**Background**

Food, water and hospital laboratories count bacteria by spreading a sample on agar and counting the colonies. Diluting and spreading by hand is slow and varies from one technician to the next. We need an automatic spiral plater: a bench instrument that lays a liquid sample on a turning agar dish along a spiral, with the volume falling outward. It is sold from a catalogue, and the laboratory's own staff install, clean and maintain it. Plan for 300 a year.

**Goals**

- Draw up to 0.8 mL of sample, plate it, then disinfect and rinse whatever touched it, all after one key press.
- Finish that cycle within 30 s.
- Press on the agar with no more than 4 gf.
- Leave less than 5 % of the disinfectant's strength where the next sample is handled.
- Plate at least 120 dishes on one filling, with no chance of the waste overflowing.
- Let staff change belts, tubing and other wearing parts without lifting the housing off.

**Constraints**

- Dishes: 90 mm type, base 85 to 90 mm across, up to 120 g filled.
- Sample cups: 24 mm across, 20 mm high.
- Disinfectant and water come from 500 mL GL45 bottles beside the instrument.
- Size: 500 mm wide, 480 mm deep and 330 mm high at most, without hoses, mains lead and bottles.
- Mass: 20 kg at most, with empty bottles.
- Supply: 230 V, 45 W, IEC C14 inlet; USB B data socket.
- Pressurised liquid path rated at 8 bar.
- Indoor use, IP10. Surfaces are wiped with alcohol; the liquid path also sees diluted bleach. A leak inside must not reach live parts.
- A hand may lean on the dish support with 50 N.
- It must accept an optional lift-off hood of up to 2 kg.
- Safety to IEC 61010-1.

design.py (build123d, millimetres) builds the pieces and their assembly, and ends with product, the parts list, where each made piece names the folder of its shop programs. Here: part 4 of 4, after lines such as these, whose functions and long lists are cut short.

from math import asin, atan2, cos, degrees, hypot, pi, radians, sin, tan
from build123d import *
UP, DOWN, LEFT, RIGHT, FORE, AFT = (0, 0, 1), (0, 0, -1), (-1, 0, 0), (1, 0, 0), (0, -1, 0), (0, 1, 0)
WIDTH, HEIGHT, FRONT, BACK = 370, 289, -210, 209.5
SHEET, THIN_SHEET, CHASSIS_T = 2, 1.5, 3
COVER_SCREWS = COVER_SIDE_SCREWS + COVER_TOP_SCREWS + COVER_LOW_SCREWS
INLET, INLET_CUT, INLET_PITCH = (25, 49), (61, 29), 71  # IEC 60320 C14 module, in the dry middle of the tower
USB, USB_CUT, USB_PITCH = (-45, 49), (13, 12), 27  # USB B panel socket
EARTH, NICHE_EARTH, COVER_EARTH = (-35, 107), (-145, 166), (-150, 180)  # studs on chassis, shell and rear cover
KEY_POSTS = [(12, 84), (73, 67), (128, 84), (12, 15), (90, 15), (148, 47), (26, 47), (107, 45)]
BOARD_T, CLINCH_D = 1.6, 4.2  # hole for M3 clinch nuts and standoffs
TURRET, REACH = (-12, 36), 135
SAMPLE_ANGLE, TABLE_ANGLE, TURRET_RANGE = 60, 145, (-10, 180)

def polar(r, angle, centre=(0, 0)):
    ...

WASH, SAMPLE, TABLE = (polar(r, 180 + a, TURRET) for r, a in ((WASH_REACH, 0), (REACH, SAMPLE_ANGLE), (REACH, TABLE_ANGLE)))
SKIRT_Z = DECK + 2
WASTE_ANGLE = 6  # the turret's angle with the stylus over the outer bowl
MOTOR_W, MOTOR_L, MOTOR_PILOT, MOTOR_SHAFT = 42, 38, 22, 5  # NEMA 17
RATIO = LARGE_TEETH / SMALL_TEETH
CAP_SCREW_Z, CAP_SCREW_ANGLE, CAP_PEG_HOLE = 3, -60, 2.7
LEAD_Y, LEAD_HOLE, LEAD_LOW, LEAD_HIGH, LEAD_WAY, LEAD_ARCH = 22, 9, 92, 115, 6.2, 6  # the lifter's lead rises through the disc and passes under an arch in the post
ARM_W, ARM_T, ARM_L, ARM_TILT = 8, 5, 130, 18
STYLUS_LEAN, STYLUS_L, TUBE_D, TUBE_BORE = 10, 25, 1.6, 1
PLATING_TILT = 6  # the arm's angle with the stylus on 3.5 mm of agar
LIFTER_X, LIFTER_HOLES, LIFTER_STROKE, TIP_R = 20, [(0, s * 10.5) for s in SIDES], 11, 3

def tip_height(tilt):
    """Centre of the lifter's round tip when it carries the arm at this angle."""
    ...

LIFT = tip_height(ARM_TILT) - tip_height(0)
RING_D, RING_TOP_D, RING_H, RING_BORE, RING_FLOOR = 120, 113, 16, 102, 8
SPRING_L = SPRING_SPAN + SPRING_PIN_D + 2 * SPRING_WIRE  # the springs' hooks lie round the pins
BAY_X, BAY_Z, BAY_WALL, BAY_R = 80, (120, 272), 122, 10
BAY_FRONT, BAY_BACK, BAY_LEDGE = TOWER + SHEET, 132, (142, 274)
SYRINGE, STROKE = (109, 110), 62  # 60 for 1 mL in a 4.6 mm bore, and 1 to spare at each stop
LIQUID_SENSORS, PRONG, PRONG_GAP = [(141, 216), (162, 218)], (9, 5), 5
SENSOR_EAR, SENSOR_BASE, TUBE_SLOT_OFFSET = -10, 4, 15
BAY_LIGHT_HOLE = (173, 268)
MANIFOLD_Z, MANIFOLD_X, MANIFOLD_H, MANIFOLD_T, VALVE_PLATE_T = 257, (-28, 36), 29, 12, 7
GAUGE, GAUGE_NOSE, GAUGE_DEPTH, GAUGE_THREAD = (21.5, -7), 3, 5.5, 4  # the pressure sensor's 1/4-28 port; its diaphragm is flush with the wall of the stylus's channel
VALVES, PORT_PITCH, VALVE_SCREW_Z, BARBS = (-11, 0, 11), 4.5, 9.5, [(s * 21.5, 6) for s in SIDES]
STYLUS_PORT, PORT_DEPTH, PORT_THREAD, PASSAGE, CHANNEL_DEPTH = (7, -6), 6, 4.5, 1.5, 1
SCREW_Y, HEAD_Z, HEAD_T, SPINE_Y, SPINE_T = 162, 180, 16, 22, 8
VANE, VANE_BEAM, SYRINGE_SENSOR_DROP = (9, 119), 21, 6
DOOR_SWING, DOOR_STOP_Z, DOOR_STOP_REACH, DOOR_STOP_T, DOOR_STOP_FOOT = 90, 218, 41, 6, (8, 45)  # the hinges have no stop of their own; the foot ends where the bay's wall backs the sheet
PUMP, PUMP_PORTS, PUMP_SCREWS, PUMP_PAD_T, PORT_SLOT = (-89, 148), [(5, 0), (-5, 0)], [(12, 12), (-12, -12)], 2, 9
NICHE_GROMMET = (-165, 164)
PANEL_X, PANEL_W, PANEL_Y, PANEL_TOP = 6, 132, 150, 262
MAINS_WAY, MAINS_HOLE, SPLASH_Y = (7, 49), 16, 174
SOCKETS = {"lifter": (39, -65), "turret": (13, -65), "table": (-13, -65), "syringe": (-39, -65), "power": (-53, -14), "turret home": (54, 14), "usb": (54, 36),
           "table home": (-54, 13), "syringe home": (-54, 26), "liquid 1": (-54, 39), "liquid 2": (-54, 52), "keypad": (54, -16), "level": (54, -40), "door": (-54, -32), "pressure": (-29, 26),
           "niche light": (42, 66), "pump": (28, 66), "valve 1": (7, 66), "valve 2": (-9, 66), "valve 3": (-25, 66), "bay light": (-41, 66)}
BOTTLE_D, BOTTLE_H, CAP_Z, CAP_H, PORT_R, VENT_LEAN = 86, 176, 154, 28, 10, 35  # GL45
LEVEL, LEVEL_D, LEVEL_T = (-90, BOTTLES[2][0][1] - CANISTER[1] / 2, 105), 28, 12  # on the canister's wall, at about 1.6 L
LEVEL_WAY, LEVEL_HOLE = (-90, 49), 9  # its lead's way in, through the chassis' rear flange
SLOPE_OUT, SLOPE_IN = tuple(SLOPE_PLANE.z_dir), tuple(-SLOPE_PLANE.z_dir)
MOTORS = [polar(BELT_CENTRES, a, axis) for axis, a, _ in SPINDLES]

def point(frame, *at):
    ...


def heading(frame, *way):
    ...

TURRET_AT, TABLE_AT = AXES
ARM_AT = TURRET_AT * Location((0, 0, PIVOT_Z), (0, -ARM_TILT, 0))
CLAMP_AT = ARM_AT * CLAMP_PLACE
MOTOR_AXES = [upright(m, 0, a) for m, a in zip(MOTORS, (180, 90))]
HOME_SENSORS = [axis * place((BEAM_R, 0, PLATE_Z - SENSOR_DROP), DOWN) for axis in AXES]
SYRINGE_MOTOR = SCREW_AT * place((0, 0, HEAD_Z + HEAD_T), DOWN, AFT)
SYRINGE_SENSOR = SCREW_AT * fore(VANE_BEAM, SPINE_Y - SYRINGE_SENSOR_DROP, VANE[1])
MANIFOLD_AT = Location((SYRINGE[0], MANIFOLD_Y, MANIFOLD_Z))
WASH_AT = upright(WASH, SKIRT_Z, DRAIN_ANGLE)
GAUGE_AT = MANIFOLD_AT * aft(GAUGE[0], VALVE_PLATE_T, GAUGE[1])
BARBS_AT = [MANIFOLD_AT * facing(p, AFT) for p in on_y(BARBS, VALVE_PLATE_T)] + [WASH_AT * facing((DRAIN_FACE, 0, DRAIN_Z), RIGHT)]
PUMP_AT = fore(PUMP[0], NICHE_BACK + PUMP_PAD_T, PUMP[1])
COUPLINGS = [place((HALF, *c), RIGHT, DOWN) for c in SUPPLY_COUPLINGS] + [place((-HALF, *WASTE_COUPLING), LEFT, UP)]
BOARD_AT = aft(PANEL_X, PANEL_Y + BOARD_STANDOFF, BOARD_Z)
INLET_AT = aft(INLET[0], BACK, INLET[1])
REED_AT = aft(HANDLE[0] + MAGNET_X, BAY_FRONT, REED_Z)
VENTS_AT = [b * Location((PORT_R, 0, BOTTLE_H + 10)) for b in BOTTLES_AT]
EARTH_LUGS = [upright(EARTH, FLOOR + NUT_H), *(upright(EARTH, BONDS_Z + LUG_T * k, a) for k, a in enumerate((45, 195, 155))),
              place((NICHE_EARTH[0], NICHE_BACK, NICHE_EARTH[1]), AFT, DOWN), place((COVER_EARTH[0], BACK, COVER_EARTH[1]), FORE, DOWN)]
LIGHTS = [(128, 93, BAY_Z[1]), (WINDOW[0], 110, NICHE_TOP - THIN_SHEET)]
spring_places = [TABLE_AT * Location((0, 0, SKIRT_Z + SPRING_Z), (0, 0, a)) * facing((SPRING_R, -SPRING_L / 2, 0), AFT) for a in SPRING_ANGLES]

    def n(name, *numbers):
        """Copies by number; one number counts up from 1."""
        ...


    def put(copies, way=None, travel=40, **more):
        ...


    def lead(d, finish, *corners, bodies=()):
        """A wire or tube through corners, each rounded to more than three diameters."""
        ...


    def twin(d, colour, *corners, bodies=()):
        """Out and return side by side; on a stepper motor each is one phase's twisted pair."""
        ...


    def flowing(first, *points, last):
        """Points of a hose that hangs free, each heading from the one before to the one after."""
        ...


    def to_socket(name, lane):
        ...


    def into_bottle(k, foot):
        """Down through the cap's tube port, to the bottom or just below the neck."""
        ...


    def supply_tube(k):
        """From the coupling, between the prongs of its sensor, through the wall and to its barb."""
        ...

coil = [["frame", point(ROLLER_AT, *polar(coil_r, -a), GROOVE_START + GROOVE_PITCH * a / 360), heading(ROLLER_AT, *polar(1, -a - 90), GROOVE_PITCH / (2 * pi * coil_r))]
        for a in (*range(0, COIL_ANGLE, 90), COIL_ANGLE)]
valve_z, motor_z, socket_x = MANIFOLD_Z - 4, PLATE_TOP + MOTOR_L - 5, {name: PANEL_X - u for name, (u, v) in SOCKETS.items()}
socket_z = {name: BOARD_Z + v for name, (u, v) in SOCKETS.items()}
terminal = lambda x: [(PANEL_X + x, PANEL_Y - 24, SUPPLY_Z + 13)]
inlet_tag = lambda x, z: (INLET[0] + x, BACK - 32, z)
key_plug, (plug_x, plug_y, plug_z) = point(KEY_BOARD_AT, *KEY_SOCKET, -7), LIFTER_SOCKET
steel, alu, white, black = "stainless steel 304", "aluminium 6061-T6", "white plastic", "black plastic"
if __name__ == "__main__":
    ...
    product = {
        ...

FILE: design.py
        "stops": [{"joint": "turret", "at": at, "between": ["Home flag-1", pin]} for at, pin in zip(TURRET_RANGE, n("Stop pin", 2))]
        + [{"joint": "syringe", "at": at, "between": ["Guide block-1", pin]} for at, pin in zip((0, STROKE), n("End pin", 2))]
        + [{"joint": "door", "at": 0, "between": ["Door handle-1", "Top shell-1"]}, {"joint": "door", "at": DOOR_SWING, "between": ["Door-1", "Door stop-1"]}],

        "couples": [{"follows": f"{joint} rotor", "drive": joint, "between": [f"Motor pulley-{k}", f"Spindle pulley-{k}"], "belt": f"Belt-{k}"} for k, joint in ((1, "turret"), (2, "turntable"))]
        + [{"follows": "lead screw", "drive": "syringe", "ratio": 180, "between": ["Lead screw-1", "Lead nut-1"], "unit": True}],
        "springs": [{"copy": f"Dish spring-{k}", "from": ["turntable", point(at, 0, 0, 0)], "to": ["turntable", point(at, 0, 0, SPRING_L)]} for k, at in enumerate(spring_places, 1)],
        "followers": [{"joint": "tilt", "between": ["Arm-1", "Lifter tip-1"], "toward": -1}],
        # Rated is what each motor gives at its axis's full speed on 24 V; 40 mm/s moves the 4.2 mL of a wash in 13 s
        "drives": [
            {"joint": "turret", "by": ["Stepper motor-1", "Stepper rotor-1"], "rated": 0.25 * RATIO, "peak": 0.35 * RATIO, "speed": 180},
            {"joint": "turntable", "by": ["Stepper motor-2", "Stepper rotor-2"], "rated": 0.2 * RATIO, "peak": 0.35 * RATIO, "speed": 900},
            {"joint": "lift", "by": ["Lifter motor-1", "Lifter rod-1"], "rated": 5, "peak": 7, "speed": 20},
            {"joint": "syringe", "by": ["Syringe motor-1", "Lead screw-1"], "rated": 60, "peak": 200, "speed": 40},
        ],
        "tools": [{"on": "Stylus-1", "at": point(CLAMP_AT, 0, 0, -STYLUS_L), "payload_kg": 0.001}, {"on": "Dish ring-1", "at": [*TABLE, SKIRT_Z + RING_FLOOR], "payload_kg": 0.12}],
        "carries": [{"on": ["Dish ring-1"], "newtons": 1.2}],
        "beside": [*n("Bottle", 2), "Waste canister-1"],
        # Rails: mains 100-240 V, 45 W, through the inlet's switch and two T 1.6 A fuses to the supply; earth to its own stud, and from there to supply, shell and rear cover.
        #   24 V, 3.2 A from the supply to J1 of the main board (fuse 2.5 A): drivers, valves, pump, lights.
        #   5 V, 0.5 A from U1 on the board: home, liquid and pressure sensors, level switch. 3.3 V, 0.15 A from U2: controller, driver logic, keypad.
        # Motors, each on a TMC2226 (2 A): lifter 0.2 A by U4 and J2, with its home switch, by the plug at the hatch and up the hollow spindle; turret 1.2 A by U5 and J3; turntable 1.2 A by U6 and J4; syringe 1.2 A by U7 and J5.
        # Low-side switches with flyback diodes: valves Q1 to Q3 (J6 to J8), pump Q4 (J9), both lights Q5 (J10, J11).
        # Inputs: home sensors of turret, turntable and syringe J12 to J14, liquid sensors J15 and J16, keypad J17, USB J18, pressure sensor J21, level switch J22, which blocks the next cycle when full, unplugged or dead.
        # The door's reed switch, on J20, lies in U7's enable line: the syringe cannot move with the door open. U7 reports a jammed carrier to the controller.
        # A plugged stylus shows as pressure: at 2 bar the controller stops, backs the plunger off and raises the alarm; at 3 bar comparator U9 opens Q6 in that enable line by itself.
        # No brakes, encoders or emergency stop: the standby key and the watchdog release the drivers' enable line, and the shut-off valves close unpowered.
        "cables": [
            {"d": 7, "finish": "black rubber", "through": [["frame", point(INLET_AT, 17, 0, 33), AFT]] + flowing(AFT, point(INLET_AT, 17, 0, 51), (15, 330, 18), (40, 420, 3.5), (120, 489, 3.5), (362, 615, 3.5), last=(2, 1, 0))},
            *(lead(2.4, colour, inlet_tag(x, z), (INLET[0] + x, 167, z), (MAINS_WAY[0] + way, 167, z), (MAINS_WAY[0] + way, PANEL_Y - 20, z), (PANEL_X + at, PANEL_Y - 20, z), *terminal(at))
              for colour, x, z, way, at in (("brown plastic", 14, 49, -3, -40), ("blue plastic", 22, 53, 1, -31))),
            lead(2.4, "green plastic", inlet_tag(-16, 45.5), (INLET[0] - 16, EARTH[1], 45.5), point(EARTH_LUGS[0], 26, 0, 2), point(EARTH_LUGS[0], 16, 0, 2)),
            lead(2.4, "green plastic", point(EARTH_LUGS[1], 16, 0, 2), point(EARTH_LUGS[1], 27, 0, 2), *terminal(-22)),
            lead(2.4, "green plastic", point(EARTH_LUGS[2], 16, 0, 2), point(EARTH_LUGS[2], 25, 0, 2), (NICHE_EARTH[0], 104, 30), point(EARTH_LUGS[4], 66, 0, 2), point(EARTH_LUGS[4], 16, 0, 2)),
            lead(2.4, "green plastic", point(EARTH_LUGS[3], 16, 0, 2), point(EARTH_LUGS[3], 25, 0, 2), (-155, 117, 30), point(EARTH_LUGS[5], 85, 0, 22), point(EARTH_LUGS[5], 60, 0, 2), point(EARTH_LUGS[5], 16, 0, 2)),
            *(lead(2, colour, *terminal(at), (PANEL_X + at, PANEL_Y - 24, z), (x, PANEL_Y - 24, z), (x, 177, z), (x, 177, socket_z["power"] + dz), (socket_x["power"], 177, socket_z["power"] + dz),
                   point(BOARD_AT, SOCKETS["power"][0], SOCKETS["power"][1] + dz, BOARD_T + 7)) for colour, at, x, z, dz in (("red plastic", 40, 79, 52, -2), ("black plastic", 31, 82, 46, 2))),
            *twin(1.6, "grey", *(point(TURRET_AT, *p) for p in ((*polar(7.5, 132, (LIFTER_X, 0)), LEAD_LOW), (0, LEAD_Y, LEAD_LOW), (0, LEAD_Y, LEAD_HIGH), (0, 0, LEAD_HIGH))),
                  (*TURRET, plug_z), (0, 24, plug_z), (plug_x, 24, plug_z), (plug_x, plug_y - 13, plug_z), bodies=["turret"] * 4),
            *twin(1.6, "grey", (plug_x, plug_y + 18, plug_z), (plug_x, 84, plug_z), (-69, 84, plug_z), (-69, 84, 80), (-69, 179, 80), (socket_x["lifter"], 179, 80), *to_socket("lifter", 179)),
            *twin(2.4, "blue", point(MOTOR_AXES[0], 26, 0, motor_z), (-73, MOTORS[0][1], motor_z), (-73, 184, motor_z), (socket_x["turret"], 184, motor_z), *to_socket("turret", 184)),
            *twin(2.4, "blue", point(MOTOR_AXES[1], 26, 0, motor_z), (MOTORS[1][0], 20, motor_z), (85, 20, motor_z), (85, 184, motor_z), (socket_x["table"], 184, motor_z), *to_socket("table", 184)),
            *twin(2.4, "blue", point(SYRINGE_MOTOR, 26, 0, 5 - MOTOR_L), (SYRINGE[0], 199, 229), (76, 199, 229), (76, 199, socket_z["syringe"]), *to_socket("syringe", 199)),
            lead(2.4, "black plastic", point(HOME_SENSORS[0], 24, 0, 7), (-80, TURRET[1], 31), (-80, 95, 31), (-80, 95, 95), (-80, 190, 95), (-71, 190, 110), (-71, 190, socket_z["turret home"]), *to_socket("turret home", 190)),
            lead(2.4, "black plastic", point(HOME_SENSORS[1], 24, 0, 7), (TABLE[0], 68, 31), (78.5, 88, 31), (78.5, 190, 31), (78.5, 190, socket_z["table home"]), *to_socket("table home", 190)),
            *twin(1.1, "grey", point(REED_AT, 0, 7, 1.5), point(REED_AT, 0, 13, 1.5), point(REED_AT, 0, 13, 57), (81, 141, 212), (81, 182, 212), (81, 182, socket_z["door"]), *to_socket("door", 182)),
            lead(2.4, "black plastic", point(SYRINGE_SENSOR, 24, 0, 7), (163, SCREW_Y + VANE[0], VANE[1]), (163, 203, VANE[1]), (163, 203, socket_z["syringe home"]), *to_socket("syringe home", 203)),
            *(lead(2.4, "black plastic", (x, BAY_BACK + SENSOR_BASE, z), (x, lane, z), (85, lane, z), *to_socket(name, lane)) for (x, z), name, lane in zip(LIQUID_SENSORS, ("liquid 1", "liquid 2"), (188, 192))),
            lead(2.4, "black plastic", point(GAUGE_AT, 0, 0, 22), (SYRINGE[0] + GAUGE[0], 195.5, MANIFOLD_Z + GAUGE[1]), (socket_x["pressure"], 195.5, MANIFOLD_Z + GAUGE[1]), *to_socket("pressure", 195.5)),
            *(wire for x, name, lane in zip(VALVES, ("valve 3", "valve 2", "valve 1"), (186, 189, 192))
              for wire in twin(1.3, "red", (SYRINGE[0] + x, BAY_WALL + 43, valve_z), (SYRINGE[0] + x, lane, valve_z), *to_socket(name, lane))),
            *twin(1.3, "red", point(PUMP_AT, 0, 0, -56), (PUMP[0], 202, PUMP[1]), (PUMP[0], 202, socket_z["pump"]), *to_socket("pump", 202)),
            *twin(1.1, "white", (LIGHTS[0][0] + 37.5, LIGHTS[0][1], BAY_Z[1] - 1.2), (BAY_LIGHT_HOLE[0], LIGHTS[0][1], BAY_Z[1] - 1.2), (BAY_LIGHT_HOLE[0], 112, BAY_LIGHT_HOLE[1]), (BAY_LIGHT_HOLE[0], 183, BAY_LIGHT_HOLE[1]),
                 (socket_x["bay light"], 183, BAY_LIGHT_HOLE[1]), *to_socket("bay light", 183)),
            *twin(1.1, "white", (LIGHTS[1][0] - 37.5, LIGHTS[1][1], LIGHTS[1][2] - 1.2), (NICHE_GROMMET[0], LIGHTS[1][1], LIGHTS[1][2] - 1.2), (NICHE_GROMMET[0], 125, NICHE_GROMMET[1]), (NICHE_GROMMET[0], 180, NICHE_GROMMET[1]),
                 (NICHE_GROMMET[0], 180, socket_z["niche light"]), *to_socket("niche light", 180)),
            lead(3, "black plastic", (USB[0], BACK - CHASSIS_T - 28, USB[1]), (USB[0], 166, USB[1]), (USB[0], 166, 70), (USB[0], 200, 70), (-56, 200, 170), (socket_x["usb"], 200, 195), *to_socket("usb", 200)),
            lead(3.5, "grey plastic", key_plug, tuple(Vector(key_plug) + Vector(SLOPE_IN) * 30), (key_plug[0], -60, 28), (key_plug[0], 196, 28), (-15, 196, 28), (-15, 196, socket_z["keypad"]), *to_socket("keypad", 196)),
            # The level switch's lead hangs in a loop behind the instrument, so that drips fall off before its grommet
            lead(2.4, "black plastic", (LEVEL[0], LEVEL[1] - LEVEL_T / 2, LEVEL[2] - LEVEL_D / 2), (LEVEL[0], LEVEL[1] - LEVEL_T / 2, 15), (LEVEL[0], 226, 15), (LEVEL[0], 226, LEVEL_WAY[1]),
                 (LEVEL[0], 182, LEVEL_WAY[1]), (LEVEL[0], 182, 118), (socket_x["level"], 182, 118), *to_socket("level", 182)),
            # Liquid lines: disinfectant and water, the sample tube, and the waste
            supply_tube(0), supply_tube(1),
            {"d": 6, "finish": "white silicone", "through": flowing(RIGHT, point(COUPLINGS[0], 0, 0, 36), (256, 114, 169), (268, 125, 120), (250, 146, 57), (206, 173, 11), (168, 200, 3.2), (120, 240, 12), (92, 264, 100), (135, 269, 208),
                                                                   (199, 267, 238), last=(1, 0, 0)) + into_bottle(0, ((-30, 0), (15, -18)))},
            {"d": 6, "finish": "white silicone", "through": flowing(RIGHT, point(COUPLINGS[1], 0, 0, 36), (251, 112, 153), (261, 125, 112), (245, 150, 54), (205, 181, 10), (170, 212, 3.2), (125, 262, 5), (112, 315, 45), (165, 325, 98),
                                                                   (225, 325, 138), (263, 310, 180), (290, 262, 240), (309, 233, 256), last=(0.7, -0.5, 0.05)) + into_bottle(1, ((-14, -28), (8, 27)))},
            {"d": 6, "finish": "white silicone", "through": flowing(LEFT, point(COUPLINGS[2], 0, 0, 36), (-257, 102, 131), (-271, 109, 100), (-268, 126, 61), (-246, 153, 25), (-205, 205, 3.2), (-160, 233, 45), (-138, 238, 165),
                                                                   (-128, 275, 240), last=(0.1, 1, 0.1)) + into_bottle(2, None)},
            {"d": 4.5, "finish": "white silicone", "through": flowing(heading(WASH_AT, *RIGHT), point(BARBS_AT[2], 0, 0, 9), (-102, 78, 123), (-88, 101, 143), point(PUMP_AT, *PUMP_PORTS[0], 13), last=AFT)},
            {"d": 4.5, "finish": "white silicone", "through": flowing(FORE, point(PUMP_AT, *PUMP_PORTS[1], 13), (-112, 103, 153), point(COUPLINGS[2], 0, 0, -21), last=LEFT)},
            {"d": TUBE_D, "finish": white, "through": flowing(FORE, point(MANIFOLD_AT, STYLUS_PORT[0], -MANIFOLD_T - 6, STYLUS_PORT[1]), (111, 91.5, 250), (102, 99, 240), (101, 113, 228), last=(0.1, 0.55, -0.8)) + coil
             + [["frame", [-25, 48, 259], [-1, -0.1, 0]], ["arm", point(CLAMP_AT, 0, 0, 8), heading(CLAMP_AT, *DOWN)]]},
        ],
        "order": [
            put("Chassis-1"), put(n("Foot", 4), DOWN), put([*n("Foot screw", 4), "Earth screw-1"], DOWN), put(["Earth nut-1", "Lifter socket-1", *n("Drip funnel", 2)], UP), put(n("Funnel nut", 2), DOWN),
            *(put(copy, UP) for copy in ("Earth terminal-1", "Toothed washer-1", "Earth nut-2", *n("Earth terminal", 2, 3, 4), "Toothed washer-2", "Earth nut-3")),
            put("Mains inlet-1", AFT, 50), put("USB socket-1", FORE, 10), put("Level grommet-1", AFT), put(n("Inlet screw", 4), AFT), put(n("Pillar", 4), UP), put(n("Housing screw", 7, 8, 9, 10), DOWN),
            # Each bare spindle stands head down on the anvil, and a sleeve on the inner ring presses its upper bearing home; all that follows slides in from the same side
            {"group": "shaft 1", "steps": [put("Turret spindle-1"), put("Post dowel-1", UP), put(["Spindle bearing outer-1", "Spindle bearing inner-1"], DOWN, 60)]},
            {"group": "shaft 2", "steps": [put("Turntable spindle-1"), put(["Spindle bearing outer-3", "Spindle bearing inner-3"], DOWN, 60)]},
            *({"group": f"spindle {k}", "steps": [
                put(f"Spindle housing-{k}"), put(f"@shaft {k}", DOWN, 70), put(f"Bearing spacer-{k}", DOWN, 50), put([f"Spindle bearing outer-{2 * k}", f"Spindle bearing inner-{2 * k}"], DOWN),
                put(f"Housing circlip-{k}", DOWN), put(f"Wave spring-{k}", DOWN), put(f"Spindle circlip-{k}", DOWN)]} for k in (1, 2)),
            # The belts are endless: each is looped round the motor's pulley, slid onto the spindle's, which has no flanges, and tensioned by sliding the motor
            {"group": "drives", "steps": [
                put("Drive plate-1"), put(n("Stop pin", 2), DOWN), put("@spindle 1", UP), put("@spindle 2", UP), put(n("Housing screw", 6), UP),
                put(["Stepper motor-1", "Stepper rotor-1"], UP), put(["Stepper motor-2", "Stepper rotor-2"], UP), put(n("Motor screw", 8), DOWN), put(n("Spindle pulley", 2) + n("Motor pulley", 2), DOWN),
                put(n("Set screw", 1, 3), LEFT, 15), put(n("Set screw", 2, 4), AFT, 15), put(n("Belt", 2), in_place="wound"), put(n("Home flag", 2), DOWN), put(n("Flag screw", 4), DOWN),
                put(n("Long spacer", 4), DOWN), put("Home sensor-1", LEFT), put("Home sensor-2", AFT), put(n("Home sensor screw", 4), DOWN), put("Turntable hub-1", UP), put("Set screw-5", AFT, 15), put(n("Drive pin", 3), UP)]},
            put("@drives", UP, 60), put(n("Pillar screw", 4), UP),
            {"group": "electrics", "steps": [put("Electronics panel-1"), put([*n("Board standoff", 6), "Mains grommet-1"], FORE), put("Power supply-1", FORE), put(n("Supply screw", 2), AFT)]},
            put("@electrics", UP, 100), put(n("Panel screw", 3), UP), put("Main board-1", AFT), put(n("Board screw", 6), AFT),
            {"group": "head", "steps": [put("Syringe head-1"), put(n("Head dowel", 2), FORE), put(n("Head dowel", 3, 4), AFT)]},
            {"group": "syringe drive", "steps": [
                put("Syringe spine-1"), put(n("End pin", 2), AFT), put(["Guide rail-1", "Guide block-1"], FORE), put(n("Rail screw", 3), FORE), put("Plunger carrier-1", FORE), put("Vane pin-1", RIGHT), put(n("Guide screw", 4), FORE, 70),
                put(n("Short spacer", 2), FORE), put("Home sensor-3", RIGHT), put(n("Syringe sensor screw", 2), FORE), put("@head", FORE), put(n("Spine screw", 2), AFT),
                put(["Syringe motor-1", "Lead screw-1", "Lead nut-1"], UP, 140), put(n("Syringe motor screw", 4) + n("Nut screw", 2), DOWN, 30)]},
            {"group": "manifold", "steps": [put("Manifold body-1"), put("Manifold plate-1", AFT), put(n("Valve insert", 6), AFT), put(["Sensor O-ring-1", *n("Barb O-ring", 2)], AFT), put(["Pressure sensor-1", *n("Barb", 2)], AFT),
                                            put(["Changeover valve-1", *n("Shut-off valve", 2)], AFT), put(n("Valve screw", 6), AFT, 50), put("Tube fitting-1", FORE)]},
            {"group": "bay", "steps": [
                put("Bay block-1"), put("Valve tray-1", AFT), put(n("Manifold dowel", 2), FORE, 50), put("@manifold", FORE, 90), put(n("Manifold washer", 2), FORE), put(n("Manifold screw", 2), FORE, 50),
                put(n("Liquid sensor", 2), AFT), put(n("Liquid sensor screw", 2), AFT), put(["LED strip-1", "Roller stud-1"], FORE),
                put("@syringe drive", AFT), put(n("Spring washer", 2), FORE, 60), put(n("Head screw", 2), FORE, 60)]},
            {"group": "niche", "steps": [put("Pump niche-1"), put("Earth stud-1", FORE), put("Niche end-1", RIGHT)]}, {"group": "wall", "steps": [put("Side wall-1"), put(n("Clinch nut", 4), FORE, 10)]},
            {"group": "cover", "steps": [put("Rear cover-1"), put("Earth stud-2", AFT), *(put(copy, FORE) for copy in ("Earth terminal-6", "Toothed washer-4", "Earth nut-5"))]},
            {"group": "shell", "steps": [
                put("Top shell-1"), put(n("Keypad standoff", len(KEY_POSTS)), SLOPE_OUT), put(n("Clinch nut", 5, 6), FORE, 10), put(n("Bay stud", 2), AFT), put("@niche", AFT), put("@wall", DOWN, 290),
                put("Keypad board-1", SLOPE_IN, 80), put(n("Board screw", *range(7, 15)), SLOPE_IN, 20),
                put("Keypad film-1", SLOPE_OUT), put(n("Hood peg", 1, 2), LEFT), put(n("Hood peg", 3, 4), RIGHT), put(n("Peg screw", 1, 2), RIGHT), put(n("Peg screw", 3, 4), LEFT), put(["Door keeper-1", "Door switch-1", "Grommet-1", "Pump pad-1"], AFT),
                put("LED strip-2", path=[[0, 0, -20], [0, -50, 0]]), put("Drain pump-1", AFT, 90), put(n("Pump screw", 2), FORE, 70), put("@bay", path=[[0, 13, 0], [0, 0, -290]]), put(n("Top screw", 2), UP),
                put(n("Spring washer", 3, 4), AFT, 130), put(n("Bay nut", 2), AFT, 130),
                *(put([f"Coupling {part}-{k}" for part in ("body", "plug")], way) for k, way in ((1, RIGHT), (2, RIGHT), (3, LEFT))),
                put(n("Coupling nut", 2), path=[[-22, 0, 0], [0, -50, 0]]), put("Coupling nut-3", path=[[30, 0, 0], [0, -50, 0]])]},
            put("@shell", UP, 270), put(n("Side screw", 1, 2), LEFT), put(n("Side screw", 3, 4), RIGHT),
            *(put(copy, AFT, 80) for copy in ("Earth terminal-5", "Toothed washer-3", "Earth nut-4")), put("@cover", AFT), put([*n("Cover screw", len(COVER_SCREWS)), "Mains plug-1"], AFT),
            {"group": "disc", "steps": [put("Turret disc-1"), put(["Lifter motor-1", "Lifter rod-1"], DOWN), put([*n("Lifter screw", 2), "Lifter tip-1", "Lead grommet-1"], UP)]},
            {"group": "arm", "steps": [put("Arm-1"), put(["Counterweight-1", "Ferrule-1"], heading(CLAMP_AT, *UP)), put("Weight screw-1", heading(ARM_AT, *DOWN)), put("Stylus-1", heading(CLAMP_AT, *UP)), put("Clamp screw-1", heading(CLAMP_AT, *UP))]},
            # The lifter's plug goes up through the disc's grommet, drops straight down the open spindle and is plugged in through the hatch; then the post's arch is set over the lead
            put("@disc", UP), put("Lifter plug-1", path=[[0, -8, 0], [0, 0, -30]]), put("Pivot post-1", UP), put(n("Post screw", 2), UP), put("Belt cover-1", DOWN), put(n("Hatch screw", 4), DOWN),
            put("@arm", UP), put("Pivot spacer-2", path=[[0, -12, 0], [0, 0, 30]]), put(["Pivot bearing outer-2", "Pivot bearing inner-2"], path=[[0, -8, 0], [0, 0, 30]]), put("Pivot pin-1", FORE, 60),
            *(put(copies, path=[[0, travel, 0], [0, 0, 30]]) for copies, travel in (("Pivot spacer-1", 19), (["Pivot bearing outer-1", "Pivot bearing inner-1"], 14), ("Pivot spacer-3", 10), ("Pivot nut-1", 6))),
            put("Turret cap-1", UP), put("Cap set screw-1", heading(TURRET_AT, *polar(1, CAP_SCREW_ANGLE), 0), 5),
            # Each spring is stretched into its slot, and the pins are pressed up through its hooks
            {"group": "ring", "steps": [put("Dish ring-1"), put(n("Dish spring", 3), in_place="opened"), put(n("Spring pin", 6), DOWN)]},
            put("@ring", UP, 20), put("Ring lock-1", UP), {"group": "wash", "steps": [put("Wash station-1"), *(put(copy, heading(WASH_AT, *RIGHT)) for copy in ("Barb O-ring-3", "Barb-3"))]}, put("@wash", path=[[0, 0, 16], [0, -60, 0]]), put("Sample holder-1", UP),
            put(["Syringe barrel-1", "Syringe plunger-1"], path=[[0, 0, -6.5], [0, -50, 0]]), put("Plunger clamp-1", FORE), put([*n("Plunger screw", 2), "Tube roller-1"], FORE, 60),
            put(["Hinge leaf-1", "Hinge knuckle-1"], RIGHT), put(["Hinge leaf-2", "Hinge knuckle-2"], RIGHT), put("Door stop-1", RIGHT), put(n("Hinge screw", 6), RIGHT), put(n("Hinge nut", 6), path=[[-8, 0, 0], [0, -40, 0]]),
            {"group": "door", "steps": [put("Door-1"), put("Door magnet-1", FORE), put("Door handle-1", FORE), put(n("Handle screw", 2), AFT)]}, put("@door", FORE, 60), put(n("Door screw", 4), RIGHT),
            *(step for k, at in enumerate(VENTS_AT, 1) for step in (
                put(f"Bottle-{k}" if k < 3 else "Waste canister-1", UP), put([f"{part}-{k}" for part in ("Bottle cap", "Cap insert", "Tube port nut", "Vent port nut")], UP), put(f"Vent tube-{k}", UP),
                put(f"Vent filter-{k}", heading(at, sin(radians(VENT_LEAN)), 0, cos(radians(VENT_LEAN)))))),
            put("Level switch-1", FORE, 25), put("Level strap-1", in_place="wound"),
        ],
        "show": [
            {"move": {"turret": SAMPLE_ANGLE}, "seconds": 0.6}, {"move": {"lift": -LIFT}, "seconds": 0.4}, {"move": {"syringe": 36}, "seconds": 1}, {"move": {"lift": 0}, "seconds": 0.4},
            {"move": {"turret": TABLE_ANGLE - 5.5}, "seconds": 0.7}, {"move": {"lift": tip_height(PLATING_TILT) - tip_height(ARM_TILT)}, "seconds": 0.3},
            {"move": {"turret": TABLE_ANGLE - 17, "turntable": 1440, "syringe": 24}, "seconds": 2, "steady": True}, {"move": {"lift": 0}, "seconds": 0.3},
            {"move": {"turret": WASTE_ANGLE, "lift": tip_height(10) - tip_height(ARM_TILT)}, "seconds": 0.8}, {"move": {"syringe": 0}, "seconds": 0.6}, {"move": {"turret": 0}, "seconds": 0.1},
            {"move": {"lift": -LIFT, "syringe": 12}, "seconds": 0.3}, {"move": {"syringe": 0}, "seconds": 0.3}, {"move": {"lift": 0}, "seconds": 0.4},
        ],
        # The flow is the wash path: in through a shut-off valve to the syringe, then out to the stylus; the changeover valve opens one half at a time
        # A wash is 1.2 mL of disinfectant and 3 mL of water; channel and line keep 1.3 mL of that water, and the rest changes the inner bowl four times, to under 2 % of disinfectant
        "spec": {"grams": 17400, "volts": 230, "watts": 45, "ip": 10,
                 "flows": [{"of": "water", "bar": 8, "in": point(MANIFOLD_AT, BARBS[0][0], VALVE_PLATE_T + 7, BARBS[0][1]), "out": point(MANIFOLD_AT, STYLUS_PORT[0], -MANIFOLD_T - 4, STYLUS_PORT[1]), "bore": 0.8}]},
    }
